**Hand-over note after the customer visit**

The customer is a robotics group at a rehabilitation hospital. They want a wheeled service robot with a turning waist, one right arm with a hand, and a moving head. It drives up to a table, takes something, turns and hands it to a patient. We would build two a year to order. It is a premium product: they pay for smooth motion and a clean look, not for extras.

**What it must do**
- Lift 1 kg in the hand, in any arm position.
- Pick from tables 750 mm high. The fingertips must reach at least 600 mm from the shoulder.
- Keep pace with a slow walker, 0.6 m/s.
- Run for two hours on a charge.
- See obstacles all round, watch the person's face, hear and speak.

**Where it works**
- Indoors and dry.
- Doors are 900 mm clear, with sills up to 8 mm. One corridor has a 6 % ramp.
- About 1.5 m tall, so that it doesn't loom over a seated patient.
- No more than 80 kg, for the van's ramp.

**Safety**
- After an emergency stop the arm must not drop and the hand must not let go.
- No single fault in the stop circuit may keep the drives live.
- One helper must be able to free a trapped person, and push the robot away, with the drives off.
- No loose wires on the arm, and no gaps at the waist that catch fingers.

**For the researchers**
- They will add their own electronics, so the chest wiring must stay within reach.
- Batteries must come out without stripping the robot.

**Our side**
We are a small builder of special machines. At two a year no steel mould or die will pay for itself. One fitter and one electrician build the whole robot, so it has to go together in units that they can finish and try on the bench.

**Design reasoning**

The hard case is 1 kg held out level on a narrow body that also has to pass a door and cross a ramp. I start at the hand and work down to the floor.

**What the arm has to carry**

I make the upper arm 278 mm and the forearm 265 mm. The fingertip lies 167.5 mm beyond the wrist, so the reach is 710 mm. The load sits in the palm, 100 mm past the wrist. With estimated masses of 3.5 kg for the upper arm, 1.5 kg for the forearm and 0.4 kg for the hand, the shoulder holds 9.81 × (3.5 × 0.18 + 1.5 × 0.42 + 0.4 × 0.62 + 1 × 0.64) = 21 N m. The elbow holds about 7 N m and the wrist about 1.3 N m.

Six axes would place the hand. A seventh lets the elbow swing clear of a patient while the hand stays still, so I take seven: three at the shoulder, the elbow, a forearm twist and two at the wrist.

**Drives with a hole through them**

Planetary gear motors like those I want for the wheels give 8 N m and weigh 1.5 kg. The shoulder would need another reduction on each, and the wires would hang outside. Strain wave sets with frameless motors leave the centre open. At the shoulder, 0.42 N m × 160 × 0.7 = 47 N m covers a rating of 40. At the elbow, 0.25 × 100 × 0.7 = 17.5 N m covers 16. The forearm twist has 0.1 × 100 × 0.7 = 7 N m for 6.5. All three shoulder axes share one size, so one set of drawings serves three joints.

A stainless tube, 7 mm inside, turns with each output and keeps the cable off the fast rotor. Eight cores pass through it in a bundle 4.3 mm across: power, bus, hand supply and brake release. Each of these joints has its own driver board, so no motor phases run along the arm.

A 0.6 N m brake sits on the rotor of the shoulder and elbow joints. Against a shove it can hold 0.6 × 160 / 0.7, about 135 N m at the output, more than I trust to screw friction. Dowels therefore carry the torque from cup to hub, hub to link and case to cheek; those between hub and link are hardened. The holes through the reducer's own parts are reamed in the screwed-up set, because holes made apart would not line up. The price is that each set is numbered and stays together.

Cases, hubs and discs are turned aluminium, 7075 where dowels press hard. The links are 6061 plates, most of them milled, screwed and dowelled at the corners. The arm's covers are nylon, printed from powder, which needs no tool and lets me shape ducts into the joint caps.

At the wrist I use bus servos of 1.6 N m rated, 4.8 N m peak. One in the forearm turns a gimbal ring through two equal 45-tooth gears. The other sits in the ring and carries the hand.

**A hand that has to hold one kilogram**

Three micro servos in the palm drive the index finger, the other three fingers together, and the thumb, each at 4 to 1. Two crossed links curl the fingertips, one for the index finger and one for the other three, which saves motors. I estimate 6 N from the index finger and 6 N from the other three. The thumb meets only the index finger. With rubber paint at a friction of 0.6, that pinch holds 2 × 6 × 0.6 = 7 N, less than the 9.8 N of one kilogram. A full load must therefore lie across all four fingers, which press with 12 N. That is only 1.2 times the load, where grippers usually have twice: too little beside a patient.

**Wheels that stay on the floor**

Two driven wheels of 160 mm turn the robot on the spot; three castors hold it up. If the wheels were fixed rigidly they would lift at the foot of the ramp. With the castors 471 mm apart, the wheels there hang up to 0.06 × 212 × 259 / 471 = 7.0 mm above the floor. So both wheel units sit on one steel plate, hinged 110 mm behind them, which lets them drop 9.6 mm. Two coil springs and the plate's own load press them down with about 270 N in all, and 220 N at the bottom of the travel.

At 70 kg the ramp takes 41 N, and rolling about 14 N more. The tyres grip with 0.5 × 220 = 110 N, and the motors could push with 2 × 8 / 0.08 = 200 N.

Upward the plate has only 1.9 mm. A longer rise would let the base sag toward a corner when the arm is out. The cost is that on a sill, or at the top of the ramp, a castor lifts and the robot rocks.

The base plate is 8 mm steel, about 10 kg where weight helps. Two 12 V 20 Ah lead batteries stand on it. Above it are four slotted profiles, a bent deck for the electrics and an aluminium top plate. Three laser scanners hang under the base plate and look out below the skirt's hem.

The skirt is double-curved, so bent panels won't follow it. I vacuum-form it from ABS over a male tool. Front and back are the same half, so one tool makes both.

**Turning without wringing the cables**

A crossed roller bearing carries the torso. A pinion of 18 teeth on 78 gives 8 × 78 / 18 = 35 N m, rated at 30. Twelve cables pass through the waist wheel's 44 mm bore and hang below it in three loose turns, which take up half a turn either way. A slip ring would allow endless turning, but nobody needs that for a hand-over. A printed guard and lids close the gaps round the gears.

The chest stays a bare frame of 30 mm profiles, with slots for the researchers' own brackets. In the neck, two servos with rods tilt the head and a third inside it pans.

**Stopping without dropping**

The stop button has two contacts on separate channels of a safety relay. The drives brake on a ramp; after 0.5 s two contactors in series open and the brakes close. Fingers and wrist stay on a supply of their own, so the grip holds. One spring-return key switch on the back frees wheels and waist. Another, beside the shoulder, frees the arm while the helper's other hand holds it.

**Building and service**

Each joint, wheel unit and skirt half is finished on the bench. An arm joint can be tried there on its own driver; the wheels need the deck's. The base comes first, then deck, top plate, batteries and skirt, then the chest. The forearm is built from the hand upward and joins the upper arm at the elbow, with the cable threaded as each joint closes. The shoulder frame, with the first joint in it, goes on the chest, and then the rest of the arm. The head follows. With the back skirt half and the strap off, the batteries slide out at the back. A driver board comes off with its brake still holding.

**Against the hand-over note**

- Payload 1 kg: met on drive torque, with the load in the palm. The wrist has the least margin, 1.3 of 1.6 N m. A pinch between thumb and index finger is too weak for it; the grip with all four fingers needs stronger servos, and is then to be tested.
- Reach: met, 710 mm where 600 are asked. From a shoulder 1,135 mm high, the fingertip meets a 750 mm table 279 mm beyond the skirt's front.
- Speed: met, 540 degrees/s × 80 mm = 0.75 m/s, over the 0.6.
- Smooth motion: to be tested. The waist's gears alone leave 0.2 / 78 × 790 = 2 mm of play at the fingertips; the gear motor's share must be asked of its maker.
- Two hours: to be tested. 480 Wh at 70 %, usual for lead at that rate, leaves 168 W; electronics and open brakes take about 110 W.
- Sensing, hearing, speaking: fitted. The scanners see only 63 mm above the floor, and a castor 92 mm to each side of the rear one hides part of its view. The blind sectors have to be drawn out and closed; coverage to be tested.
- Height: met, 1,503 mm with the head upright.
- Door: met, about 726 of 900 mm with the arm hanging.
- Mass: I set out with 60 kg. The sum of the pieces is nearer 69 kg, still under 80; to be weighed.
- Ramp: the wheels keep contact at its foot; the rocking at its top is to be tested.
- Sill: missed from a standstill. A 75 mm castor needs 0.78 of its load to climb 8 mm. With about 280 N on the rear pair that is 220 N, and the tyres grip with 0.5 × 270 = 135 N. Crossing with a run-up is to be tested.
- Stop: two channels and two contactors by layout; fault tests to follow. The brakes hold shoulder and elbow, and the hand keeps its supply. The forearm twist has no brake and relies on its reducer's friction, also to be tested. The head sags.
- Freeing a person: the two key switches open the brakes, but only with the main switch on and charge in the batteries. Neither opens the hand: it grips a caught finger until the main switch is off, and how it then opens has to be worked out. The force to push the robot is to be tested.
- Loose wires: missed in two places. An earth lead loops at the shoulder, and the hand's leads bow in the open behind the wrist.
- Waist gaps: not shown. The gears are closed in and 6 mm remain under the turning cover, but at 90 degrees its end stands about 28 mm out over the skirt's front, and its open rim can catch a fingertip on the way back.
- Chest access and batteries: met; the back skirt half comes off for the batteries.
- Cost: not costed.

Two weak spots remain. I estimate that the robot tips at 10 degrees with the loaded arm level over a front corner; standing, that covers the ramp's 3.4 degrees, but braking there is still to be calculated, and nothing is left over if a tester asks for 10. With the arm out to the rear the front castor is lightly loaded, so the controller must start gently; the limit, above all up the ramp, needs a sum too.

**Next steps**

The model that follows has none of these yet; all eight hold up its release.

1. Give both key switches a small battery of their own that the main switch can't cut off.
2. Put a small spring-applied brake on the forearm twist's rotor; the forearm grows longer and heavier.
3. Fit finger servos with 1.7 times the torque (2 × 9.8 / 12 = 1.63); work out how a helper opens them with the power off, their room in the palm, their weight on the wrist and a larger supply: three at a stall would draw about 3 × 0.9 × 1.7 = 4.6 A, and the forearm's board gives 3 A.
4. Add ballast low in the base to clear 10 degrees; how much has to be worked out, within the 11 kg left.
5. Lead the earth through the first shoulder joint's tube as a thinner core: 7 − 4.3 = 2.7 mm are free there, and the present lead is 4 mm thick. Cover the hand's leads with a soft sleeve and test its drag on the wrist.
6. Ask the customer whether ramped strips may lie at the sills; castors that climb 8 mm would be over 160 mm, too tall for this base.
7. Close the waist cover's underside flush with its rim.
8. Draw out the scanners' blind sectors, and move or add scanners until they are closed.

design.py (build123d, millimetres) builds the pieces and their assembly, and ends with product, the parts list, where each made piece names the folder of its shop programs. Its other words: bodies: what moves as one, the first standing still; joins: how the copies of a body hold; joints: a tree, each at 0 in the pose drawn; stops: copies that meet at the end of a range; loops: pins that close a linkage; couples: gears, screws, belts and cables; rolls: how it runs on the floor; springs: their two ends; cables: drawn only; order: each copy with the way it comes from, and how far; show: about six seconds of the product at work; along: threaded on before the wire is fixed; yearly: how many are made in a year; spec: the ratings, loads, sizes and flows of such a product; drives: what moves each axis; tools: tool points with their payload; tolerances: datums, sizes and fits that matter, by piece. Part 1 of 6:

FILE: design.py
"""Wheeled service robot: two driven wheels, a turning waist, a seven-axis right arm with a hand, and a three-axis neck."""

import functools
import math
from contextlib import contextmanager
from types import SimpleNamespace

from build123d import *


# ---------------------------------------------------------------- pose
WAIST_TURN = 6  # the base against the chest
ARM_SPREAD = 3
ARM_TWIST = 90  # from the elbow folding forward
ELBOW_BEND, WRIST_BEND, FINGER_CURL = 2.5, -3, 50
HEAD_PITCH, HEAD_ROLL, HEAD_PAN = -8, -14, 12

# ---------------------------------------------------------------- fasteners and fits
PITCH = {2: 0.4, 2.5: 0.45, 3: 0.5, 4: 0.7, 5: 0.8, 6: 1, 8: 1.25, 10: 1.5}
CLEAR = {2: 2.4, 2.5: 2.9, 3: 3.4, 4: 4.5, 5: 5.5, 6: 6.6, 8: 9}
CAP_HEAD = {2: (3.8, 1.5), 2.5: (4.5, 2), 3: (5.5, 2.5), 4: (7, 3), 5: (8.5, 4), 6: (10, 5), 8: (13, 6)}  # ISO 4762: head, key
BUTTON_HEAD = {3: (5.7, 1.65, 2), 4: (7.6, 2.2, 2.5)}  # ISO 7380: head, height, key
TAPPING_HEAD = {2.2: (4.2, 1.8), 2.9: (5.5, 2.4)}
TAPPING_PILOT = {2.2: 1.7, 2.9: 2.3}
COUNTERBORE = {2.5: 5, 3: 6, 4: 7.5, 5: 9}
PILOT, PILOT_PLAY = 1.5, 0.04  # depth of a centring recess; the play comes off the spigot
LEAD_IN = 0.4
GLUE_GAP = 0.05  # in metal
PIN_GRIP = 0.03  # how tight a ground pin is in a reamed hole in nylon
PIVOT_D, PIVOT_HEAD, PIVOT_THREAD = 4, (7, 3), 4  # shoulder screws with M3
PRINT_PLAY = 0.3
COVER_WALL = 2
SPACER_H = 6  # under every board
WASHER, END_WASHER, CIRCLIP_T = (8.4, 16, 1.6), (5.3, 20, 1.5), 1.2
SHEET_T, TAPPED_T = 3, 4  # the thicker sheet takes M4 threads
LUG_T, LUG_REACH, LUG_TUBE = 1.7, 15.75, 4.8  # ring terminal 4 mm2, M5
GROMMET_WALL, GROMMET_LIP = 4, (1.5, 2.2)  # the lip: overhang, thickness

# ---------------------------------------------------------------- 30 x 30 profile, slot 8
PROFILE, PROFILE_CORE, PROFILE_LIP = 30, 6.8, 2.1
PROFILE_SLOT = [(4.1, 15), (4.1, 12.9), (8.25, 12.9), (8.25, 9.7), (4.55, 6)]  # half of a slot, from the face inward
PROFILE_VOID, PROFILE_VOID_AT = 3.8, 11.6
PROFILE_THREAD = 22

# ---------------------------------------------------------------- skirt
SKIRT_WALL, SKIRT_SEAM = 2.5, 1
SKIRT_HEM, SKIRT_TOP = 76, 772
SKIRT_CREASE = 20  # blend between the front and the side
# z, half width at the seam, x and depth of the crease, depth at the front; the back is like the front
SKIRT_ROWS = [(60, 266, 230, 110, 316), (130, 294, 271, 118, 318), (195, 307, 291, 122, 308), (240, 306, 292, 124, 298), (280, 297, 280, 122, 288), (320, 283, 265, 120, 278),
              (450, 274, 254, 118, 251), (550, 262, 243, 116, 228), (640, 245, 230, 114, 205), (710, 226, 216, 112, 184), (792, 203, 196, 108, 158)]
# x, z, corner radius: from the point of the tongue up into the slot, and down round the wheel bulge
SKIRT_POINT = (0, 74.5, 20)
SKIRT_EDGE = [(14, 80, 60), (84, 99, 120), (131, 109, 40), (154, 131, 50), (162, 167, 16), (186, 179, 20), (219, 207, 60), (222, 276, 3.5), (230, 276, 3.5), (228, 203, 66), (188, 169, 4),
              (213, 123, 20), (239, 116, 15), (246, SKIRT_HEM, 0)]
SKIRT_NOTCH_W, SKIRT_NOTCH_H, SKIRT_NOTCH_R = 72, 18, 8
RIB_T, RIB_W = 12, 200
LOWER_RIB_Y, UPPER_RIB_Y = 221, 128
RIB_SCREW_X, RIB_SCREW_IN = 52, 11
RIB_CHANNEL = (44, 36, 2.2)
SKIRT_LID_T, SKIRT_LID_RIB, SKIRT_LID_RIBS_AT = 3, 12, (140, -98)
SEAM_STRIP_T, SEAM_STRIP_W, SEAM_STRIP_ZS = 4, 36, {-1: (110, 430), 1: (434, 754)}  # low on the right and high on the left

# ---------------------------------------------------------------- base
WHEEL_D, WHEEL_W, TRACK, WHEEL_Y = 160, 40, 440, -25
BASE_Z, PLATE_T = 120, 8
BASE_W, BASE_YS, BASE_NOSE, BASE_SHOULDER, BASE_TAIL, BASE_HIP = 366, (-255, 286), 132, -90, 204, 205
CABLE_WINDOW, BAY_WINDOW, FRAME_LUG_AT = 40, (100, 90), (120, 130)
COLUMN_X, COLUMN_Y = 115, 95
TOP_Z, TOP_W, TOP_L, TOP_CORNER, TOP_WINDOW_X = 724, 276, 296, 26, 110
CASTORS = [(0, -207), (-92, 264), (92, 264)]  # the front one as far out as the skirt's tongue hides it, the others as far as the skirt has room
CASTOR_HEAD, CASTOR_STEM, CASTOR_H, CASTOR_D, CASTOR_TRAIL, CASTOR_T = (44, 5), (10, 25), 100, 75, 30, 2.5  # stem M10 x 25
CASTOR_W, CASTOR_HUB, CASTOR_KING, CASTOR_PIN, CASTOR_PCD, CASTOR_SINK = 25, 29, 12, 8, 30, 7
GEARMOTOR_D, GEARMOTOR_L, GEARMOTOR_FLANGE, GEARMOTOR_HOLES = 57, 136, 8, 47.14  # NEMA 23 holes
GEARMOTOR_PILOT, GEARMOTOR_COLLAR, GEARMOTOR_SHAFT, GEARMOTOR_SHAFT_D = (38.1, 1.6), 7, 25, 12  # NEMA 23 pilot
MOTOR_KEY, AXLE_KEY = (4, 14), (5, 25)  # DIN 6885: width, length
WHEEL_BEARING = (20, 42, 12)  # 6004
BLOCK_X, BLOCK_T, BLOCK_W, BLOCK_H, BLOCK_LIP, PILOT_RING_T, RING_T = 155, 43, 84, 58, 2, 10, 7
BLOCK_SCREWS = [(y, x) for x in (18, 35) for y in (-32, 32)]
AXLE_D, AXLE_COLLAR, AXLE_KEYWAY = 15, 26, 17
SWING_T, SWING_Y, SWING_HALF, SWING_TAIL, SWING_WINDOW, SWING = 10, 85, 130, 14, (170, 96), (-1, 5)  # in degrees; the wheels rise by 1.9 and drop by 9.6
HANGER_W, HANGER_SCREWS, SWING_PIN_L = 44, 24, 24
SPRING_AT, SPRING_D, SPRING_WIRE, SPRING_COILS, SPRING_FREE = (100, -72), 30, 2.2, 9, 120  # 1.2 N/mm, and 63 N as fitted
SPRING_POST_D, SPRING_POST_NECK, SPRING_POST_HOLE = 24, 10, 13
BATTERY, BATTERY_Y, BATTERY_PLAY = (181, 77, 167), 115, 1
STRAP_W, STRAP_FOOT, STRAP_SCREW_X, TRAY_T, TRAY_H = 50, 26, 14, 2, 25
BATTERY_FOAM, BATTERY_GAP = (40, 140, 3), 2  # the strap squeezes the foam by a third
DECK_Z, DECK_YS, DECK_FLANGE = 400, (-150, 216), 32
COMPUTER, COMPUTER_AT, COMPUTER_HOLES = (117, 112, 52), (-34, -90), (95, 90)
CONTACTOR, CONTACTORS_AT, CONTACTOR_HOLES = (44, 44, 50), [(-52, 105), (-52, 158)], 56
RESISTOR, RESISTOR_AT, RESISTOR_HOLES = (34, 16, 14), (-52, 200), 48
RELAY, RELAY_AT, CHOPPER, CHOPPER_AT = (52, 36, 70), (45, 164), (52, 24, 30), (45, 200)
CONVERTER, CONVERTER_AT, CONVERTER_HOLES = (52, 70, 30), (45, 105), 64
FUSE_HOLDER, FUSE_HOLES, FOOT_T = (24, 50, 22), 62, 3.5
DECK_POWER_AT, DECK_DRIVERS, DECK_HOLE_AT, DECK_HOLE = (-30, 8), [(63, -115), (63, -55), (63, 8)], (-10, 62), 30
SCANNER, SCANNER_HOLES = (50, 50, 70), [(-18, 10), (18, 10)]
SCANNERS_AT = [(-95, -135, 0), (95, -135, 0), (0, 260, 180)]  # x, y and turn; they hang under the base plate, and look out under the hem

# ---------------------------------------------------------------- waist
SLEW = SimpleNamespace(bore=55, od=120, width=15, pitch=85, inner=65, outer=105, holes=8, sink=5.4)  # bolted crossed roller bearing
WAIST_MODULE, WAIST_TEETH, PINION_TEETH, WAIST_FACE, WAIST_BORE, WAIST_HUB = 2, 78, 18, 14, 44, 78
GUARD_R, GUARD_H, GUARD_NOSE, GUARD_SCREW_PCD, GUARD_LUG = 85, 43.5, 32, 184, 4
FLOOR_Z, FLOOR_T = 786, 6
TRUNK_R, TRUNK_DS, GRIP_T, GRIP_SQUEEZE = 14, (4, 4, 4, 4, 4, 2.2, 9, 3, 3, 3, 3, 3), 10, 1  # the cables through the waist, in turn round their circle
WAIST_W, WAIST_D, WAIST_Z, WAIST_TOP, WAIST_T, WAIST_R = 384, 270, 778, 1004, 3, 17
LID_T, LID_HOLE_AT, LID_HOLE = 2, (-135, -105), 30
BRACKET_W, BRACKET_FLANGE, BRACKET_SCREW_Y, BRACKET_SCREW_IN = 70, 26, 18, 17
WAIST_SCREW_Z = (830, 962)
STOP_AT, SWITCH_AT, SOCKET_AT, RESET_AT, RELEASE_AT = (0, 970), (-48, 970), (48, 970), (-48, 920), (48, 920)  # on the back
SWITCH_HOLE, BUTTON_HOLE, SOCKET_HOLE = 22.3, 19.2, 16.2  # the first to IEC 60947-5-1
ARM_RELEASE_AT, KEY_SWITCH_BODY, KEY_SLOT = (-150, 100), (22, 30, 9, 45), (8, 2, 6)  # in the waist's lid, so that the other hand can hold the arm

# ---------------------------------------------------------------- chest and left shoulder
POST_X, POST_Y, RAIL_Z, CHEST_T = 85, 75, 1187, 6
CHEST_HOLE, CHEST_HOLE_Y = (98, 22), -8
USB_HUB, USB_HUB_AT, USB_HUB_HOLES, USB_HUB_DROP = (106, 36, 25), (14, 68), 90, 20
COVER_X, COVER_Z, COVER_D, COVER_R = (105, 258), 1012, 210, 88
COVER_TOPS, COVER_LEAN, COVER_EDGE, COVER_T = (1277, 1245), 7, 6, 2.5
COVER_NOTCH = (123, 1211)
HAT_X, HAT_Y, HAT_Z, HAT_H, HAT_SCREWS = 200, 57, 1050, 110, (60, 70)

# ---------------------------------------------------------------- right shoulder frame
SHOULDER_X, SHOULDER_Z = -345, 1135
FRAME_X, FRAME_Z, FRAME_TOP, FRAME_D, FRAME_T = -245, 1013, 1209, 92, 10
FRAME_SCREW_Y, ROOT_SCREW_Z, ROOT_WINDOW = 30, (1040, 1165), (100, 146)
PANEL_EDGE, PANEL_TOP, PANEL_STEP, PANEL_BOARD_AT = -117, 1162, (-202, 1092), (-162, 1096)
PANEL_SCREWS_X, PANEL_SCREW_Z = (-210, -135), 1075
BAR_LUG_AT, CHEEK_LUG_AT = (-212, 37), (64, -22)  # the ends of the arm's earth lead

# ---------------------------------------------------------------- arm joints
ROTOR_BEARING, TUBE_BEARING = (15, 24, 5), (8, 16, 5)  # 6802 and 688
WAVE_WASHER, WAVES, WAVE_ROOM, WAVE_SQUEEZE = (18.6, 23.6, 0.3), 3, 1.2, 0.2  # 2.1 high when free: 55 N as fitted, 31 to 64 N within the tolerances of the stack
SHAFT_D, SHAFT_BORE, SHAFT_SHOULDER, SHAFT_FLAT = 12, 9, 17, 0.5
TUBE_D, TUBE_WALL = 8, 0.5
SEAL_T, ROTOR_SEAL_D = 3, 21  # sealing rings G 15 x 21 x 3 and G 8 x 12 x 3
GUIDE_T, GUIDE_HUB, GUIDE_BORE = 5, (18, 2), 8.3
NIP = 0.15  # the output bearing stands proud of its seats, so that the screws clamp its rings at any width within its tolerance
DISC_T, END_T, END_RIM, SPLINE_HOLE = 3, 8, 2, 3.6
BRAKE_D, BRAKE_L, BRAKE_BORE, BRAKE_PCD, BRAKE_RIM = 48, 14, 20, 42, (50.6, 1.2)
MAGNET_T, OUTPUT_MAGNET, MAGNET_HUB, MAGNET_GAP = 3, 13, 4, 1
CABLE_BUSH, KEY_HOLE, KEY_PLUG = (7, 9, 6.5), 3.6, (4, 5)  # bore, hole and length of a bush; the plug is squeezed by a tenth
DRIVER_D, DRIVER_BORE, DRIVER_PCD, BOARD_T = 50, 10, 42, 1.6
CAP_ROOM, CAP_DOME, CAP_LUG = 24, 13, 4
DUCT_W, DUCT_H, DUCT_Z, DUCT_BEND = 10, 7, 58, 9  # the bus's way along a joint: inside sizes, where it begins, and the radius into the cap
PLUG_H = 17.5  # a Micro-Fit 3.0 plug in its upright socket
SET_SCREW_ANGLES, END_SCREWS, SUNK_END_SCREWS, CASE_SCREWS, HUB_SCREWS, DOWEL_D, DOWEL_L = (15, 105), 6, 4, 6, 6, 3, 8
CUP_PIN_L, CUP_PIN_IN = 12, 4.5
HUB_PINS, CASE_PINS, CASE_PIN, CASE_PIN_L, CASE_PIN_EDGE, SPLINE_PINS, SPLINE_PIN_IN = 3, 3, 4, 12, 5, 4, 6.5


def joint_size(**sizes):
    """One size of arm joint. z runs from the front of the gear case toward the motor; the places along it follow from the catalogue sizes."""
    j = SimpleNamespace(**sizes)
    j.hub_z = -(j.cheek + 1)
    j.cup_z = j.bearing[2] + DISC_T
    j.spline_z = j.cup_z + j.cup_l
    j.top_z = j.spline_z + j.spline_w
    j.wave_z = j.top_z + j.wave_h
    j.front_z = j.wave_z + SEAL_T + 1
    j.stack_z = j.front_z + ROTOR_BEARING[2] + 1 + j.winding
    j.end_z = j.stack_z + j.stack + j.winding + 4
    j.brake_z = j.end_z + END_T
    j.back_z = j.brake_z + BRAKE_L * j.brake
    j.guide_z = j.back_z + GUIDE_T
    j.journal_z = j.back_z - PILOT - 1
    j.board_z = j.guide_z + SPACER_H
    j.tube_z = j.board_z + BOARD_T + MAGNET_GAP + MAGNET_T + MAGNET_HUB
    j.key_z = j.wave_z - j.wave_h / 2 + 0.2
    j.cap_z = j.board_z + BOARD_T + CAP_ROOM
    return j


SIZE_20 = joint_size(name="20", case=78, cheek=10, bearing=(30, 55, 10), lip=48, flange=41, hub_pcd=31, hub_m=4, case_screw=55, end_pcd=62, brake=True,
                     ratio=160, torque=40, spline=70, spline_w=7.5, pcd=62, holes=12, cup=50.8, cup_l=21.3, boss=32, boss_t=4.3, boss_bore=16, boss_pcd=24, boss_holes=8, wave=21, wave_h=4.7,
                     motor="frameless torque motor 50 x 14, bore 26, 0.42 N m, 4.4 A, Hall sensors", stator=50, stack=14, winding=4, air=35, rotor_bore=26, rated=40, peak=56, speed=70)
SIZE_17 = joint_size(name="17", case=68, cheek=8, bearing=(25, 41, 8), lip=36, flange=30, hub_pcd=22, hub_m=3, case_screw=50, end_pcd=57, brake=True,
                     ratio=100, torque=24, spline=60, spline_w=6.5, pcd=54, holes=12, cup=43.2, cup_l=21.4, boss=27.2, boss_t=3.6, boss_bore=11, boss_pcd=19, boss_holes=6, wave=19, wave_h=4.6,
                     motor="frameless torque motor 50 x 8, bore 26, 0.25 N m, 4 A, Hall sensors", stator=50, stack=8, winding=4, air=35, rotor_bore=26, rated=16, peak=32, speed=110)
SIZE_14 = joint_size(name="14", case=58, cheek=8, bearing=(25, 37, 7), lip=33, flange=30, hub_pcd=22, hub_m=3, case_screw=45, end_pcd=47, brake=False,
                     ratio=100, torque=7.8, spline=50, spline_w=6, pcd=44, holes=6, cup=35.6, cup_l=18.5, boss=23, boss_t=3, boss_bore=11, boss_pcd=17, boss_holes=6, wave=19, wave_h=4,
                     motor="frameless torque motor 40 x 8, bore 17, 0.1 N m, 2.5 A, Hall sensors", stator=40, stack=8, winding=3.6, air=25.5, rotor_bore=17, rated=6.5, peak=19, speed=110)

# ---------------------------------------------------------------- arm links
LINK_GAP = 1  # between a fixed and a turning plate
CORNER_PIN, CORNER_PIN_L = 4, 16  # two in each corner of a link
PITCH_DUCT_TURN, ELBOW_DUCT_TURN = -135, 30  # these joints are turned so that their ducts face the bus
SHOULDER_CHEEK_Y = 32
CONE_ROOT, CONE_NECK, CONE_NECK_X, CONE_WINDOW, CONE_WINDOW_X = 54, 29, 33, (32, 20), 62
SHOULDER_FOOT_SCREWS, SHOULDER_FOOT_PIN_Z, COWL_SCREW_Z = (-42, -18, 18, 42), 30, 26
YOKE_W, YOKE_DROP, YOKE_CABLE_Z, BALL_SCREWS = 54, 55, -44, [(-17, -30), (17, -30)]
YOKE_HEEL, YOKE_SCREWS, YOKE_PIN_AT = (18, 8), [(-13, -60), (0, -60), (13, -60), (-13, -51.5), (13, -51.5)], (22, -56)  # the heel's length and height
BALL_NECK_W, BALL_NECK_D = 60, 24
ARM_D, ARM_ROD_L, ARM_ROD_D, ARM_RODS = 124, 150, 12, (88, 52)
SLEEVE_SEAM, SLEEVE_SEAT = 0.4, 4  # between the halves of a sleeve, and under the heads of its screws
UPPER_ARM, ELBOW_OFFSET, FOREARM = 278, 50, 265
ELBOW_CHEEK_Y, ELBOW_CHEEK_X, ELBOW_CHEEK_SCREWS, ELBOW_CHEEK_PINS = 25, (-72, -10), (-64, -42, -20), (-56, -28)
DOME_D, DOME_H, DOME_SCREWS = 110, 46, [(-36, 0), (-8, 36)]
FOREARM_FOOT_Z, FOREARM_FOOT_W, FOREARM_FOOT_SCREWS, FOREARM_FOOT_PIN_X, WEDGE_SCREWS = -46, 40, (-8, 0, 8), 15.5, [(-15, -16), (-15, 14)]
ELBOW_CAP_H, ELBOW_CAP_SCREWS = 24, [(-16, 16), (16, -16)]
WEDGE_D, WEDGE_Z, WEDGE_EDGE, WEDGE_SLOPE = 110, -60, 4, 24
# down from the elbow, width, depth, corner radius
FOREARM_ROWS = [(61, 110, 110, 54.5), (68, 104, 105, 50), (78, 89, 93, 41), (88, 78, 83, 33), (100, 74, 79, 29), (140, 72, 78, 26), (190, 69, 78, 22), (240, 67, 78, 17), (281, 66, 78, 15)]
FORK_Y, FORK_T, FORK_W, FORK_END, FORK_SCREW_X, FORK_COVER_ZS = 30, 4, 34, 11, 11, (20, 178)
FORK_HEAD, FORK_PIN_X, FORK_PIN_L, COLLAR_R = (44, 12), 17, 12, 9
FORK_BOARD_Z, FORK_BOARD_HOLES = 95, 24  # above the wrist
WRIST_WINDOW = 45  # a finger has room between its edge and the cuff
HEM_Z, HEM_SEAM = 6, (1.2, 0.6)  # the seam of the sleeve's hem, above the wrist: its width and depth

# ---------------------------------------------------------------- wrist
SERVO = SimpleNamespace(w=28, nose=11, tail=35, half=16, horn=20, horn_d=20, pcd=14, holes=[(x, y) for y in (-20, -31) for x in (-10.5, 10.5)])
SERVO_RATING = (1.6, 4.8)  # N m
WRIST_MODULE, WRIST_TEETH, WRIST_GEAR_T, WRIST_GEAR_SINK, FORK_SPACER = 1, 45, 7, 3.5, 12
RING_X, RING_Y, RING_H, RING_WINDOW = 25, (-22, 29), 20, (-17, 23)
IDLER_SHIM = (17, 24, 0.3)  # DIN 988; it lies round the idler's screws, and is chosen from 0.2 to 0.4 to fill the room
WRIST_PIN, BUSH_D, BUSH_FLANGE = 6, 9, (12, 0.9)
CUFF_W, CUFF_D, CUFF_TOP = 64, 34, -24

# ---------------------------------------------------------------- hand, from the wrist's centre
PALM_X, PALM_W, PALM_TOP, PALM_SPLIT, PALM_BOTTOM, PALM_R = (-31, 34), 82, -44, -56.5, -73, 6
PALM_SCREWS, CUFF_SCREWS = [(-16, 0), (10, 12), (24, 32), (10, 32)], [(-25, 0), (25, 0)]
KNUCKLE_X, FINGER_YS, FINGER_W, FINGER_T = -18, (-27, -9, 9, 27), 16, 17
PHALANX, FINGERTIP, FINGER_RANGE = 45, 42, 55
KNUCKLE_TONGUE, FINGER_TONGUE, FINGER_PIN, LINK_PIN, LINK_PIN_L, TIE_PIN_Z = 4, 7.6, 3, 2, 18, -16
FINGER_MODULE, FINGER_TEETH, FINGER_PINION_TEETH, FINGER_PINION_W = 0.8, 48, 12, 4
SECTOR_T, SECTOR_TEETH, SECTOR_HUB, SECTOR_TAIL, THUMB_SECTOR_TURN = 3, 13, 11, (12, 7), 45
LINK_ANCHOR, LINK_EYE, LINK_T, LINK_W = (7.5, 4), (-4, 4), 2, 7  # from the knuckle and from the middle joint
MICRO = SimpleNamespace(length=22.8, w=12.2, nose=6.1, ears=32.3, ear_t=2.5, up=6.8, down=15.9, collar=10.8, spline=4.8)
FINGER_RATING = (0.76, 2.2, 75)  # N m and degrees a second, at 4 to 1: 6 N at the index finger's pad, 6 N at the three fingers' and 25 N at the thumb's
THUMB_AT, THUMB_T, THUMB_BONES, THUMB_PIVOT = (22, -33.5), 7, [(0, 0, 7.5), (20, -5, 8.5), (21, -22, 7)], 20
THUMB_PIVOT_IN, ANCHOR_LUG, ANCHOR_Y = 12, (10, 9), 45  # the long seats of the thumb's pivot and of the links' pins

# ---------------------------------------------------------------- neck and head
NECK_PLAN, NECK_H, NECK_WALL = [(47, -92), (69, -62), (69, -24)], 56, 3
NECK_SCREWS = [(x * 61, y) for x in (-1, 1) for y in (-32, -52)]
LENS_D, LENS_Z, LENS_SCREWS, CAMERA_HOLES = 40, 28, (80, 38), 54
SIDE_CAMERA_D, SIDE_CAMERA_OUT = 20, 16
TOWER_W, TOWER_H, TOWER_Y, TOWER_SCREWS = 96, 82, (-88, -55), [(-30, -72), (30, -72)]
LAMPS_Z, SPEAKER_AT, SPEAKER_D, VENT_AT = (34, 70), (28, 35), 20, (28, 71)
SPEAKER_FLANGE, SPEAKER_HOLES, SPEAKER_BOSS = (26, 1.5), 20, 4
RANGER, RANGER_Z, RANGER_POST, TOWER_MIC_AT, MIC_D, MIC_L = (27, 19, 12), 20, 43, (28, 12), 9.7, 4.5
NECK_Y, NECK_Z = 32, 1392  # the cross
NECK_SERVO_X, NECK_SERVO_Z, STAND_Y, STAND_T, STAND_SCREWS = 40, 1308, 14, 6, [(x * 63, y) for x in (-1, 1) for y in (20, 42)]
CROSS, NECK_PIN, NECK_PIN_IN, NECK_PIVOT, FORK_CHEEK, FORK_ROOT = (22, 22, 12), 4, 7.5, 30, 6, 9
CRANK, CRANK_T, ROD_CENTRES, ROD_L, STUD_H, STUD_BALL, SOCKET_L = 28, 3, 88, 70, 8, 8, 16
PLATFORM_BALLS, PLATFORM_Z, PLATFORM_T, HORN_Z = (30, 26), 14, 5, 23
HEAD_R, HEAD_CENTRE, HEAD_CREASE, HEAD_WALL, HEAD_FLOOR_T = 83, 28, 33, 2.5, 4
JAW_CENTRE, JAW_RIM, JAW_RISE = 40, -12, 3  # the rim rises toward the nape
NAPE_SLOT = (42, 9)  # for the roll pivot and its key
EYE_X, EYE_Z, EYE_D, EYE_OUT = 42, 45, 16, 14
EAR_X, EAR_Z, EAR_D, EAR_T, EAR_SCREWS = 79, 25, 46, 11, (-13, 14)

# ---------------------------------------------------------------- boards
POWER_BOARD, POWER_HOLES = (120, 70), (110, 60)
POWER_BRANCHES = [(x, 26) for x in (-39, -20, -1, 18)]
POWER_SOCKETS = {"battery": (24, -24), "contactor": (11, -24), "trunk": (-40, -28), "signals": (-53, 8), "charger": (53, -15), "switch": (47, -3), "converter": (47, 7), "relay": (47, 17),
                 "release": (33, 19), "bus": (40, 28)}
SERVO_BOARD, NECK_BOARD_AT = (48, 28), (0, 70)
SERVO_SOCKETS = {"bus in": (-16, 9), "bus out": (-2, 9), "ports": [(9.5, 9.5), (18.5, 9.5), (18.5, -9.5)]}
DRIVER_SOCKETS = {"bus in": (-15, 6.6), "bus out": (15, 6.6), "motor": (0, -19.5), "sensors": (10.5, -15), "brake": (-13.4, -4.6)}


# ================================================================ features that many pieces share
DOWN = (Align.CENTER, Align.CENTER, Align.MAX)
UP = (Align.CENTER, Align.CENTER, Align.MIN)
X, Y, Z = Vector(1, 0, 0), Vector(0, 1, 0), Vector(0, 0, 1)
FLIP = Rot(180, 0, 0)


def frame(origin, z=Z, x=None):
    """A place whose z axis points out of the work, the way a drill or a screw comes from."""
    z = Vector(z)
    return Location(Plane(Vector(origin), x_dir=x or (Y if abs(z.X) > 0.9 else X), z_dir=z))


def spots(at, points, z=0):
    return [at * Pos(x, y, z) for x, y in points]


def lifted(frames, by):
    return [f * Pos(0, 0, by) for f in frames]


def polar(radius, angle):
    return radius * math.cos(math.radians(angle)), radius * math.sin(math.radians(angle))


def bolt_circle(d, count, start=0):
    return [polar(d / 2, start + k * 360 / count) for k in range(count)]


def grid(w, h, centre=(0, 0)):
    return [(centre[0] + i * w / 2, centre[1] + k * h / 2) for i in (-1, 1) for k in (-1, 1)]


def level(z, up=True):
    """The plane at height z, seen from above or from below; x and y keep their sense in over() and under()."""
    return Pos(0, 0, z) if up else Pos(0, 0, z) * FLIP


def over(points, z):
    return spots(level(z), points)


def under(points, z):
    return [Pos(x, y, z) * FLIP for x, y in points]


def bore(frames, d, depth):
    with Locations(*frames):
        Cylinder(d / 2, depth, align=DOWN, mode=Mode.SUBTRACT)


def boss(frames, d, height):
    with Locations(*frames):
        Cylinder(d / 2, height, align=DOWN)


def blind(frames, d, depth):
    """A drilled hole that ends in the drill's point."""
    bore(frames, d, depth)
    with Locations(*lifted(frames, -depth)):
        Cone(0, d / 2, d / 2 / math.tan(math.radians(59)), align=DOWN, mode=Mode.SUBTRACT)


def tapped(frames, d, depth):
    """A blind thread at its major diameter, and the core hole three pitches deeper."""
    blind(frames, round(d - PITCH[d] + 0.01, 1) if d > 2.5 else d - PITCH[d], depth + 3 * PITCH[d])
    bore(frames, d, depth)


def counterbored(frames, d, sink, through):
    bore(frames, CLEAR[d], through)
    bore(frames, COUNTERBORE[d], sink)


def centring(at, d, depth):
    """A bore that centres something, with its lead-in."""
    bore([at], d, depth)
    with Locations(at):
        Cone(d / 2, d / 2 + LEAD_IN, LEAD_IN, align=DOWN, mode=Mode.SUBTRACT)


def block(x, y, z, mode=Mode.ADD):
    """A box between the given limits."""
    with Locations((sum(x) / 2, sum(y) / 2, sum(z) / 2)):
        Box(abs(x[1] - x[0]), abs(y[1] - y[0]), abs(z[1] - z[0]), mode=mode)


def both(v):
    return -v, v


def outline(corners, plane=Plane.XY):
    """A face from corners (u, v) or (u, v, radius)."""
    with BuildSketch(plane) as sketch:
        Polygon(*[c[:2] for c in corners], align=None)
        for u, v, radius in (c for c in corners if len(c) > 2 and c[2]):
            fillet(sketch.vertices().sort_by_distance((u, v, 0))[0], radius)
    return sketch.sketch


def half_section(corners):
    """The face to revolve about z, from corners (diameter, z) or (diameter, z, chamfer)."""
    points = []
    for k, c in enumerate(corners):
        here = Vector(c[0] / 2, c[1])
        sides = [Vector(n[0] / 2, n[1]) - here for n in (corners[k - 1], corners[(k + 1) % len(corners)])]
        points += [here + side.normalized() * c[2] for side in sides] if len(c) > 2 else [here]
    return outline([(p.X, p.Y) for p in points], Plane.XZ)


def ring_section(inner, outer, low, high, edge=0):
    broken = (edge,) * bool(edge)
    return half_section([(inner, low, *broken), (outer, low, *broken), (outer, high, *broken), (inner, high, *broken)])


def gear_outline(module, teeth, backlash, plane=Plane.XY):
    """Involute teeth of 20 degrees, one of them on the x axis."""
    pitch = module * teeth / 2
    base, root, tip = pitch * math.cos(math.radians(20)), pitch - 1.25 * module, pitch + module
    involute = lambda r: math.tan(a := math.acos(min(base / r, 1))) - a
    half = lambda r: math.degrees((math.pi * module / 2 - backlash) / (2 * pitch) + involute(pitch) - involute(r))
    low, step = max(base, root), 360 / teeth
    with BuildSketch(plane) as sketch:
        with BuildLine():
            for at in (k * step for k in range(teeth)):
                for side in (-1, 1):
                    ThreePointArc(*[polar(r, at + side * half(r)) for r in (low, (2 * low + tip) / 3, tip)])
                    if root < low:
                        Line(polar(root, at + side * half(low)), polar(low, at + side * half(low)))
                ThreePointArc(*[polar(tip, at + side * half(tip)) for side in (-1, 0, 1)])
                ThreePointArc(polar(root, at + half(low)), polar(root, at + step / 2), polar(root, at + step - half(low)))
        make_face()
    return sketch.sketch


def strip(path, thickness, radius):
    """The section of a bent strip; path is the middle of the sheet, by its corners, and radius the inner one."""
    with BuildSketch() as sketch:
        with BuildLine():
            FilletPolyline(*path, radius=radius + thickness / 2)
        trace(line_width=thickness)
    return sketch.sketch


def eased(rows, count):
    """Rows at even steps of their first number, on curves through the given ones that never overshoot."""
    rates = [[(v - u) / (b[0] - a[0]) for u, v in zip(a, b)] for a, b in zip(rows, rows[1:])]
    slopes = [rates[0], *([2 * p * q / (p + q) if p * q > 0 else 0 for p, q in zip(a, b)] for a, b in zip(rates, rates[1:])), rates[-1]]
    out = []
    for at in (rows[0][0] + i * (rows[-1][0] - rows[0][0]) / (count - 1) for i in range(count)):
        k = max(n for n in range(len(rows) - 1) if rows[n][0] <= at)
        h = rows[k + 1][0] - rows[k][0]
        t = (at - rows[k][0]) / h
        out.append([(1 + 2 * t) * (1 - t) ** 2 * a + t * (1 - t) ** 2 * h * p + t * t * (3 - 2 * t) * b + t * t * (t - 1) * h * q for a, b, p, q in zip(rows[k], rows[k + 1], slopes[k], slopes[k + 1])])
    return out


def across(rows, k, column, wall):
    """How far a wall of that thickness reaches across row k, where the outside slopes."""
    a, b = rows[max(k - 1, 0)], rows[min(k + 1, len(rows) - 1)]
    return wall * math.hypot(1, (b[column] - a[column]) / (b[0] - a[0]))


# ================================================================ standard parts
def hex_socket(top, key, depth):
    with BuildSketch(Plane.XY.offset(top)) as sketch:
        RegularPolygon(key / 2, 6, major_radius=False)
    extrude(sketch.sketch, -depth, mode=Mode.SUBTRACT)


def make_cap_screw(d, length):
    head, key = CAP_HEAD[d]
    with BuildPart() as screw:
        revolve(half_section([(0, -length), (d, -length, 0.1 * d), (d, 0), (head, 0), (head, d, 0.08 * d), (0, d)]), Axis.Z)
        hex_socket(d, key, 0.55 * d)
    return screw.part


def make_shoulder_screw(length):
    """The shoulder's end lies on z = 0, the thread below it."""
    head, height = PIVOT_HEAD
    with BuildPart() as screw:
        revolve(half_section([(0, -PIVOT_THREAD), (3, -PIVOT_THREAD, 0.3), (3, 0), (PIVOT_D - 0.02, 0), (PIVOT_D - 0.02, length), (head, length), (head, length + height, 0.3), (0, length + height)]), Axis.Z)
        hex_socket(length + height, 2.5, 2)
    return screw.part


def make_button_screw(d, length):
    head, height, key = BUTTON_HEAD[d]
    with BuildPart() as screw:
        revolve(half_section([(0, -length), (d, -length, 0.1 * d), (d, 0), (head, 0), (head, 0.15 * height), (0.85 * head, 0.55 * height), (0.5 * head, height), (0, height)]), Axis.Z)
        hex_socket(height, key, 0.6 * height)
    return screw.part


def make_tapping_screw(d, length):
    head, height = TAPPING_HEAD[d]
    with BuildPart() as screw:
        revolve(half_section([(0, -length), (0.2 * d, -length), (d, 0.8 * d - length), (d, 0), (head, 0), (head, 0.6 * height), (0.65 * head, height), (0, height)]), Axis.Z)
        with Locations(Pos(0, 0, height), Pos(0, 0, height) * Rot(0, 0, 90)):
            Box(0.5 * head, 0.12 * head, height, mode=Mode.SUBTRACT)
    return screw.part


def make_set_screw(d, length):
    with BuildPart() as screw:
        revolve(half_section([(0, -length), (d, -length, 0.12 * d), (d, 0), (0, 0)]), Axis.Z)
        hex_socket(0, d / 2, 0.4 * d)
    return screw.part


def make_pin(d, length, low=0):
    with BuildPart() as pin:
        revolve(half_section([(0, low), (d, low, 0.1 * d), (d, low + length, 0.1 * d), (0, low + length)]), Axis.Z)
    return pin.part


def make_sleeve(inner, outer, length, low=0):
    """Washers, spacers, bushes, inserts and ring magnets."""
    with BuildPart() as sleeve:
        revolve(ring_section(inner, outer, low, low + length), Axis.Z)
    return sleeve.part


def make_nut(d, flats, height):
    with BuildPart() as nut:
        with BuildSketch():
            RegularPolygon(flats / 2, 6, major_radius=False)
            Circle(d / 2, mode=Mode.SUBTRACT)
        extrude(amount=height)
    return nut.part


def make_grommet(length, width, wall, panel):
    """For a round hole or a slot; the panel's upper face lies on z = 0."""
    lip, flange = GROMMET_LIP
    with BuildPart() as grommet:
        for grow, low, height, mode in ((0, -panel, panel, Mode.ADD), (lip, 0, flange, Mode.ADD), (lip, -panel - flange, flange, Mode.ADD), (-wall, -panel - flange, panel + 2 * flange, Mode.SUBTRACT)):
            with BuildSketch(Plane.XY.offset(low)):
                SlotOverall(length + 2 * grow, width + 2 * grow) if length > width else Circle(width / 2 + grow)
            extrude(amount=height, mode=mode)
    return grommet.part


def make_lug():
    """Its palm lies on z = 0, and the wire leaves along x."""
    with BuildPart() as lug:
        with BuildSketch():
            Circle(4.25)
            Rectangle(LUG_REACH - 6, 4, align=(Align.MIN, Align.CENTER))
            Circle(5.3 / 2, mode=Mode.SUBTRACT)
        extrude(amount=LUG_T)
        mouth = frame((LUG_REACH, 0, LUG_TUBE / 2 + 0.05), X)
        boss([mouth], LUG_TUBE, 7)
        bore([mouth], 3.1, 5)
    return lug.part


def make_foam():
    with BuildPart() as foam:
        Box(*BATTERY_FOAM, align=DOWN)
    return foam.part


def ball_track(size, play, mode):
    d, od, width = size
    with Locations((0, 0, width / 2)):
        Torus((d + od) / 4, 0.14 * (od - d) + play, mode=mode)


def make_bearing_inner(size):
    d, od, width = size
    with BuildPart() as ring:
        revolve(ring_section(d, d + 0.32 * (od - d), 0, width), Axis.Z)
        ball_track(size, 0.02, Mode.SUBTRACT)
    return ring.part


def make_bearing_outer(size):
    """With its seals, and its row of balls drawn as a ridge."""
    d, od, width = size
    race, seal = od - 0.32 * (od - d), d + 0.32 * (od - d) + 0.1
    with BuildPart() as ring:
        revolve(half_section([(race, 0), (od, 0), (od, width), (race, width), (race, width - 0.3), (seal, width - 0.3), (seal, 0.3), (race, 0.3)]), Axis.Z)
        ball_track(size, 0, Mode.ADD)
    return ring.part


def roller_track(size):
    d, od, width = size
    return (d + od) / 2, 0.24 * width, width / 2


def make_roller_outer(size):
    (_, od, width), (pitch, h, mid) = size, roller_track(size)
    with BuildPart() as ring:
        revolve(half_section([(pitch + 0.5, 0), (od, 0, 0.5), (od, width, 0.5), (pitch + 0.5, width), (pitch + 0.5, mid + h), (pitch + 0.5 + 2 * h, mid), (pitch + 0.5, mid - h)]), Axis.Z)
    return ring.part


def make_roller_inner(size):
    """The row of crossed rollers is drawn as a ridge on this ring."""
    (d, _, width), (pitch, h, mid) = size, roller_track(size)
    with BuildPart() as ring:
        revolve(half_section([(d, 0, 0.5), (pitch - 0.5, 0), (pitch - 0.5, mid - h), (pitch, mid - h), (pitch + 2 * h, mid), (pitch, mid + h), (pitch - 0.5, mid + h), (pitch - 0.5, width), (d, width, 0.5)]), Axis.Z)
    return ring.part


def make_key(size):
    """Its length lies along z, its underside on x = 0."""
    width, length = size
    with BuildPart() as key:
        with BuildSketch(Plane.YZ):
            SlotOverall(length, width, rotation=90)
        extrude(amount=width)
    return key.part


def key_seat(size, d):
    """DIN 6885: the distance from the axis to the floor of the shaft's seat, and to the top of the hub's keyway."""
    return d / 2 - (0.5 * size[0] + 0.5), d / 2 + (0.5 * size[0] - 0.2)


def cut_key_seat(size, d, z):
    with BuildSketch(Plane.YZ.offset(key_seat(size, d)[0])) as slot:
        with Locations((0, z)):
            SlotOverall(size[1], size[0], rotation=90)
    extrude(slot.sketch, size[0], mode=Mode.SUBTRACT)


def cut_keyway(size, d, z):
    block((0, key_seat(size, d)[1]), both(size[0] / 2), z, Mode.SUBTRACT)


def make_circlip():
    groove, lug, gap = 19, 4, 3.6  # DIN 471, 20 x 1.2
    with BuildPart() as clip:
        with BuildSketch():
            with Locations((0, 0.5)):
                Circle(groove / 2 + 2.1)
            with Locations((0, -0.3 * groove)):
                Rectangle(gap + 2 * lug, groove, align=(Align.CENTER, Align.MAX))
            Circle(groove / 2 + lug, mode=Mode.INTERSECT)
            Circle(groove / 2, mode=Mode.SUBTRACT)
            Rectangle(gap, groove, align=(Align.CENTER, Align.MAX), mode=Mode.SUBTRACT)
            with Locations(*[(x, -10.9) for x in both((gap + lug) / 2)]):
                Circle(1, mode=Mode.SUBTRACT)
        extrude(amount=CIRCLIP_T)
    return clip.part


def make_hammer_nut():
    with BuildPart() as nut:
        extrude(outline([(-8, 0), (-8, -2.4), (-6.2, -4.2), (6.2, -4.2), (8, -2.4), (8, 0)], Plane.YZ), 3.9, both=True)
        Box(7.8, 7.8, 1.6, align=UP)
        Hole(3)
    return nut.part


def make_castor_plate():
    """The upper ball race, with the stem over it and the king pin under it."""
    (head, cup), (stem, length) = CASTOR_HEAD, CASTOR_STEM
    with BuildPart() as plate:
        boss([level(0)], head, cup)
        fillet(plate.edges().sort_by(Axis.Z)[-1], cup / 2)
        boss([level(0)], CASTOR_KING, cup + CASTOR_T + 2.4)
        boss([level(-cup - CASTOR_T - 0.4)], CASTOR_KING + 5, 2)  # its riveted end
        Cylinder(stem / 2, length, align=UP)
        chamfer(plate.edges().sort_by(Axis.Z)[-1], 1)
    return plate.part


CASTOR_AXLE = frame((CASTOR_TRAIL, 0, CASTOR_D / 2 - CASTOR_H), Y)


def make_castor_fork():
    head, crown, wide = CASTOR_HEAD[0], -CASTOR_HEAD[1] - 0.2, CASTOR_HUB + 2 * CASTOR_T
    with BuildPart() as fork:
        with BuildSketch(Plane.XY.offset(crown)):
            Circle(head / 2)
            Rectangle(0.7 * head, wide)
        extrude(amount=-CASTOR_T)
        for y in both((CASTOR_HUB + CASTOR_T) / 2):
            with BuildSketch(Plane.XZ.offset(y)):
                with Locations((0, crown - CASTOR_T / 2)):
                    Rectangle(0.7 * head, CASTOR_T)
                with Locations((CASTOR_TRAIL, CASTOR_D / 2 - CASTOR_H)):
                    Circle(1.3 * CASTOR_PIN)
                make_hull()
            extrude(amount=CASTOR_T / 2, both=True)
        with Locations(CASTOR_AXLE):
            Cylinder(0.85 * CASTOR_PIN, wide + 0.8 * CASTOR_PIN)  # the axle's heads
            Cylinder(0.85 * CASTOR_PIN, CASTOR_HUB, mode=Mode.SUBTRACT)
            Cylinder(CASTOR_PIN / 2, CASTOR_HUB)
        bore([level(crown)], CASTOR_KING + 0.2, CASTOR_T)
    return fork.part


def make_castor_wheel():
    with BuildPart() as wheel:
        with Locations(CASTOR_AXLE):
            Cylinder(CASTOR_D / 2, CASTOR_W)
            fillet(wheel.edges().filter_by(GeomType.CIRCLE), 0.2 * CASTOR_W)
            Cylinder(0.37 * CASTOR_D, CASTOR_W, mode=Mode.SUBTRACT)
            Cylinder(0.37 * CASTOR_D, CASTOR_W / 2)  # the web
            Cylinder(1.15 * CASTOR_PIN, CASTOR_HUB - 0.4)
            Cylinder(CASTOR_PIN / 2 + 0.1, CASTOR_HUB, mode=Mode.SUBTRACT)
    return wheel.part


def make_wheel_centre():
    rim = WHEEL_D - 24
    with BuildPart() as wheel:
        revolve(half_section([(AXLE_D, 0, 0.5), (40, 0), (40, 15), (rim - 10, 15), (rim - 10, 0), (rim, 0), (rim, WHEEL_W), (rim - 10, WHEEL_W), (rim - 10, 23), (40, 23), (40, WHEEL_W - 6), (AXLE_D, WHEEL_W - 6)]), Axis.Z)
        with PolarLocations(42, 6):
            Hole(13)
        cut_keyway(AXLE_KEY, AXLE_D, (0, WHEEL_W))
    return wheel.part


def make_wheel_tread():
    with BuildPart() as tread:
        revolve(ring_section(WHEEL_D - 24, WHEEL_D, 0, WHEEL_W), Axis.Z)
        fillet(tread.edges().filter_by(GeomType.CIRCLE).group_by(SortBy.RADIUS)[-1], 6)
    return tread.part


def make_gearmotor():
    """Flange face on z = 0; gearbox, motor, brake and encoder lie below."""
    with BuildPart() as motor:
        with BuildSketch():
            RectangleRounded(GEARMOTOR_D, GEARMOTOR_D, 4)
        extrude(amount=-GEARMOTOR_FLANGE)
        revolve(half_section([(0, 0), (54, 0), (54, -45), (GEARMOTOR_D - 1, -45), (GEARMOTOR_D - 1, -100), (50, -100), (50, -GEARMOTOR_L, 3), (0, -GEARMOTOR_L)]), Axis.Z)
        revolve(ring_section(30, GEARMOTOR_PILOT[0], 0, GEARMOTOR_PILOT[1]), Axis.Z)
        bore(over(grid(GEARMOTOR_HOLES, GEARMOTOR_HOLES), 0), CLEAR[4], GEARMOTOR_FLANGE)
        bore([level(0)], 15.1, 20)
    return motor.part


MOTOR_KEY_Z = (GEARMOTOR_COLLAR + GEARMOTOR_SHAFT) / 2


def make_gearmotor_shaft():
    d = GEARMOTOR_SHAFT_D - 0.02
    with BuildPart() as shaft:
        revolve(half_section([(0, -20), (15, -20), (15, GEARMOTOR_COLLAR), (d, GEARMOTOR_COLLAR), (d, GEARMOTOR_SHAFT, 0.5), (0, GEARMOTOR_SHAFT)]), Axis.Z)
        cut_key_seat(MOTOR_KEY, GEARMOTOR_SHAFT_D, MOTOR_KEY_Z)
        bore([level(GEARMOTOR_SHAFT)], 5, 12)
    return shaft.part


SLEW_SIZE = (SLEW.bore, 2 * SLEW.pitch - SLEW.bore, SLEW.width)
SLEW_INNER, SLEW_OUTER = bolt_circle(SLEW.inner, SLEW.holes), bolt_circle(SLEW.outer, SLEW.holes, 22.5)


def make_slew_outer():
    with BuildPart() as ring:
        add(make_roller_outer(SLEW_SIZE))
        revolve(ring_section(SLEW.outer, SLEW.od - PILOT_PLAY, 0, SLEW.width), Axis.Z)
        counterbored(over(SLEW_OUTER, SLEW.width), 5, SLEW.sink, SLEW.width)
    return ring.part


def make_slew_inner():
    with BuildPart() as ring:
        add(make_roller_inner(SLEW_SIZE))
        bore(over(SLEW_INNER, SLEW.width), 5, SLEW.width)
    return ring.part


BATTERY_POLES = [(BATTERY[0] / 2 - 14, y) for y in both(24)]


def make_battery():
    with BuildPart() as battery:
        Box(*BATTERY, align=UP)
        fillet(battery.edges().filter_by(Axis.Z), 4)
        for x, y in BATTERY_POLES:
            block((x - 11, x + 20), (y / 2, y * 2), (BATTERY[2] - 12, BATTERY[2]), Mode.SUBTRACT)
        boss(over(BATTERY_POLES, BATTERY[2] - 4), 12, 8)
    return battery.part


COMPUTER_SOCKETS = [(12 * k - 42, -COMPUTER[1] / 2, z) for z, count in ((20, 8), (9, 4)) for k in range(count)]


def make_computer():
    with BuildPart() as computer:
        Box(*COMPUTER, align=UP)
        fillet(computer.edges().filter_by(Axis.Z), 8)
        with Locations((0, 0, COMPUTER[2])):
            with GridLocations(12, 0, 8, 1):
                Box(7, COMPUTER[1], 16, mode=Mode.SUBTRACT)  # cooling fins
        with Locations(*COMPUTER_SOCKETS):
            Box(9, 8, 6, mode=Mode.SUBTRACT)
        bore(under(grid(*COMPUTER_HOLES), 0), 3, 7)
    return computer.part


def make_footed_unit(size, holes, along_y=False):
    """Contactor, converter, relay, chopper, resistor and fuse holder: a case on a foot with two holes, and two terminals on top."""
    turn = Rot(0, 0, 90 * along_y)
    with BuildPart() as unit:
        Box(*size, align=UP)
        fillet(unit.edges().filter_by(Axis.Z), 3)
        with BuildSketch():
            SlotCenterToCenter(holes, 12, rotation=90 * along_y)
        extrude(amount=FOOT_T)
        bore(spots(turn, [(x, 0) for x in both(holes / 2)], FOOT_T), CLEAR[4], FOOT_T)
        boss(spots(turn, [(x, 0) for x in both(12)], size[2] + 6), 7, 6)
    return unit.part


def make_scanner():
    """It looks toward -y, from 57 above its foot."""
    with BuildPart() as scanner:
        Box(*SCANNER[:2], 40, align=UP)
        fillet(scanner.edges().filter_by(Axis.Z), 4)
        revolve(half_section([(0, 40), (46, 40), (40, SCANNER[2], 2), (0, SCANNER[2])]), Axis.Z)
        bore(under(SCANNER_HOLES, 0), 3, 7)
    return scanner.part


USB_HUB_SCREWS = [(x, 0) for x in both(USB_HUB_HOLES / 2)]
USB_HUB_SOCKETS = [(12 * k - 36, -USB_HUB[1] / 2, -USB_HUB[2] / 2) for k in range(7)]


def make_usb_hub():
    with BuildPart() as hub:
        Box(*USB_HUB, align=DOWN)
        fillet(hub.edges().filter_by(Axis.Z), 3)
        with Locations(*USB_HUB_SOCKETS):
            Box(6, 8, 13, mode=Mode.SUBTRACT)
        bore(over(USB_HUB_SCREWS, 0), 3, 10)
    return hub.part

def make_panel_part(thread, collar, height, behind):
    """Body of a button, the main switch or the charging socket; its collar stands on z = 0."""
    with BuildPart() as body:
        revolve(half_section([(0, -behind), (thread - 3, -behind), (thread - 3, -13), (thread, -13), (thread, 0), (collar, 0), (collar, height, 1), (0, height)]), Axis.Z)
    return body.part


def make_key_switch():
    with BuildPart() as switch:
        add(make_panel_part(*KEY_SWITCH_BODY))
        with Locations(level(KEY_SWITCH_BODY[2])):
            Box(*KEY_SLOT, align=DOWN, mode=Mode.SUBTRACT)
    return switch.part


def make_stop_head():
    with BuildPart() as head:
        revolve(half_section([(0, 11), (20, 11), (20, 20), (40, 22), (40, 33), (30, 38), (0, 39)]), Axis.Z)
    return head.part


def make_harness_plug():
    with BuildPart() as plug:
        Box(16, 10, 26, align=UP)
        Box(13, 8, 20, align=DOWN)
        block(both(2.5), (-8, -5), (-8, 12))  # latch
        chamfer(plug.edges().group_by(Axis.Z)[-1], 1)
    return plug.part


def make_servo_case():
    """The output runs along z, right through; the case's long end points to -y."""
    with BuildPart() as case:
        block(both(SERVO.w / 2), (-SERVO.tail, SERVO.nose), both(SERVO.half))
        chamfer(case.edges().filter_by(Axis.Z).group_by(Axis.Y)[-1], 4)
        Hole(4.05)
        bore(over(SERVO.holes, SERVO.half) + under(SERVO.holes, -SERVO.half), 2.5, 7)
        block(both(5), (-SERVO.tail, 3 - SERVO.tail), both(4), Mode.SUBTRACT)  # bus socket
    return case.part


HORN_HOLES = bolt_circle(SERVO.pcd, 4, 45)


def make_servo_output():
    """Horn, shaft and idler."""
    inner = SERVO.half + 0.1
    with BuildPart() as output:
        revolve(half_section([(0, -SERVO.horn), (SERVO.horn_d, -SERVO.horn), (SERVO.horn_d, -inner), (8, -inner), (8, inner), (SERVO.horn_d, inner), (SERVO.horn_d, SERVO.horn), (0, SERVO.horn)]), Axis.Z)
        bore(over(HORN_HOLES, SERVO.horn) + under(HORN_HOLES, -SERVO.horn), 2.5, SERVO.horn - inner)
    return output.part


def micro_servo_body(play=0):
    """The ears' underside lies on z = 0, the case's long end at -x."""
    middle = MICRO.nose - MICRO.length / 2
    with BuildPart() as case:
        block((middle - MICRO.length / 2 - play, MICRO.nose + play), both(MICRO.w / 2 + play), (-MICRO.down - play, MICRO.up + play))
        block((middle - MICRO.ears / 2 - play, middle + MICRO.ears / 2 + play), both(MICRO.w / 2 + play), (-play, MICRO.ear_t + play))
        boss([level(MICRO.collar + play)], MICRO.w - 0.6 + 2 * play, MICRO.collar)
    return case.part


def make_micro_servo_case():
    with BuildPart() as case:
        add(micro_servo_body())
        bore([level(MICRO.collar)], MICRO.spline + 0.1, 4)
    return case.part


def make_micro_servo_output():
    """The spline with its steel pinion."""
    low = MICRO.collar + 0.4
    with BuildPart() as output:
        boss([level(low)], MICRO.spline, low - MICRO.collar + 4)
        extrude(gear_outline(FINGER_MODULE, FINGER_PINION_TEETH, FINGER_BACKLASH, Plane.XY.offset(low)), FINGER_PINION_W)
    return output.part


def make_link_pin():
    with BuildPart() as pin:
        revolve(half_section([(0, -LINK_PIN_L), (LINK_PIN, -LINK_PIN_L, 0.2), (LINK_PIN, 0), (3.5, 0), (3.5, 1.2, 0.2), (0, 1.2)]), Axis.Z)
    return pin.part


def make_ball_stud():
    with BuildPart() as stud:
        Cylinder(1.5, 4, align=DOWN)
        Cylinder(1.5, STUD_H, align=UP)
        with BuildSketch():
            RegularPolygon(2.75, 6, major_radius=False)
        extrude(amount=1.5)
        with Locations((0, 0, STUD_H)):
            Sphere(STUD_BALL / 2)
    return stud.part


def make_ball_socket():
    """The ball's centre is the origin, and the rod lies along z."""
    with BuildPart() as socket:
        Cylinder(6, 3.6, rotation=(90, 0, 0))
        revolve(half_section([(0, 4), (3.6, 4), (6, 8), (6, SOCKET_L), (0, SOCKET_L)]), Axis.Z)
        Sphere(STUD_BALL / 2 + 0.03, mode=Mode.SUBTRACT)
        bore([level(SOCKET_L)], 3, 8)
    return socket.part


CAMERA_SCREWS = [(x, 0) for x in both(CAMERA_HOLES / 2)]


def make_wide_camera():
    with BuildPart() as camera:
        Box(42, 42, 20, align=DOWN)
        with BuildSketch():
            SlotCenterToCenter(CAMERA_HOLES, 10)
        extrude(amount=-3)
        revolve(half_section([(0, 0), (LENS_D - 0.4, 0), (LENS_D - 0.4, 9), (LENS_D - 8, 9), (LENS_D - 12, 8), (18, 11), (0, 12)]), Axis.Z)
        bore(over(CAMERA_SCREWS, 0), CLEAR[3], 3)
    return camera.part


def make_bullet_camera(d, ahead, behind):
    """Its shoulder lies on z = 0, and its lens looks along z."""
    with BuildPart() as camera:
        revolve(half_section([(0, -behind), (d + 3, -behind), (d + 3, 0), (d - 0.1, 0), (d - 0.1, ahead, 0.6), (d - 5, ahead), (d - 7, ahead - 1), (0, ahead - 0.4)]), Axis.Z)
    return camera.part


RANGER_SCREWS = [(x, 0) for x in both(9)]


def make_ranger():
    with BuildPart() as ranger:
        Box(*RANGER, align=UP)
        fillet(ranger.edges().filter_by(Axis.Z), 1.5)
        bore(over([(x, 0) for x in both(6)], RANGER[2]), 9, 1)
        bore(under(RANGER_SCREWS, 0), 3, 6)
    return ranger.part


SPEAKER_SCREWS = grid(SPEAKER_HOLES, SPEAKER_HOLES)


def make_speaker():
    side, t = SPEAKER_FLANGE
    with BuildPart() as speaker:
        with BuildSketch():
            RectangleRounded(side, side, 3)
            Circle(SPEAKER_D / 2, mode=Mode.SUBTRACT)
        extrude(amount=-t)
        revolve(half_section([(0, -4), (11, -4), (SPEAKER_D - 2, -t), (SPEAKER_D, -t), (SPEAKER_D, 0), (SPEAKER_D - 2, 0), (8, -1.2), (0, -0.4)]), Axis.Z)
        bore(over(SPEAKER_SCREWS, 0), CLEAR[2], t)
    return speaker.part


def make_lamp():
    with BuildPart() as lamp:
        revolve(half_section([(0, -10), (12, -10), (12, 0), (10, 0), (10, 9), (7, 11.5), (0, 12.5)]), Axis.Z)
    return lamp.part


# ---------------------------------------------------------------- bought parts of the arm joints; the reducers are drawn round and without their fine teeth
def spline_pins(j):
    return bolt_circle(j.pcd, SPLINE_PINS, 45)


def make_circular_spline(j):
    """For a braked joint it is ordered with pilot holes for its pins. They are reamed together with the gear case, and then eased here to a sliding fit."""
    with BuildPart() as spline:
        revolve(ring_section(j.cup + 0.1, j.spline - 0.02, 0, j.spline_w, 0.5), Axis.Z)
        bore(over(bolt_circle(j.pcd, j.holes), j.spline_w), 3.5, j.spline_w)
        if j.brake:
            bore(over(spline_pins(j), j.spline_w), DOWEL_D + 0.01, j.spline_w)
    return spline.part


def cup_holes(j):
    return bolt_circle(j.boss_pcd, j.boss_holes, 180 / j.boss_holes)


def cup_pins(j):
    """Between every second pair of screws; they carry the brake's torque, 135 N m in size 20 and 80 N m in size 17."""
    return bolt_circle(j.boss_pcd, j.boss_holes // 2)


def make_flexspline(j):
    """It is ordered with pilot holes for its pins. They are reamed together with clamp disc and hub, and then eased here and in the disc to a sliding fit."""
    d, low = j.cup - 0.3, -j.cup_l
    with BuildPart() as cup:
        revolve(half_section([(j.boss_bore, low), (j.boss, low), (j.boss, low + 0.3), (d - 0.5, low + 0.3, 1.8), (d - 0.5, -0.5), (d, 0), (d, j.spline_w), (d - 1.6, j.spline_w),
                              (d - 1.6, low + 0.9, 1.5), (j.boss, low + 0.9), (j.boss, low + j.boss_t), (j.boss_bore, low + j.boss_t)]), Axis.Z)
        bore(over(cup_holes(j), low + j.boss_t), 3.5, j.boss_t)
        bore(over(cup_pins(j), low + j.boss_t), DOWEL_D + 0.01, j.boss_t)
    return cup.part


def radial(d, angles, z):
    return [Rot(0, 0, a) * frame((d / 2, 0, z), X) for a in angles]


def make_wave_generator(j):
    """It is ordered with a one-piece hub, bored for the hollow rotor shaft."""
    d, top, race = j.cup - 2.2, j.spline_w - 0.3, 0.82 * j.cup
    with BuildPart() as plug:
        revolve(half_section([(SHAFT_D, 0), (d, 0), (d, top), (race + 2, top), (race + 2, top - 2), (race - 2, top - 2), (race - 2, top), (j.wave, top), (j.wave, j.spline_w + j.wave_h), (SHAFT_D, j.spline_w + j.wave_h)]), Axis.Z)
        bore(radial(j.wave, SET_SCREW_ANGLES, j.spline_w + j.wave_h / 2), 3, j.wave / 2 - 4)
    return plug.part


def make_stator(j):
    with BuildPart() as stack:
        revolve(ring_section(j.air, j.stator - GLUE_GAP, 0, j.stack), Axis.Z)
        with PolarLocations(j.air / 2, 18 if j.stator > 40 else 12):
            Box(2.4, 1.2, j.stack, align=UP, mode=Mode.SUBTRACT)
    return stack.part
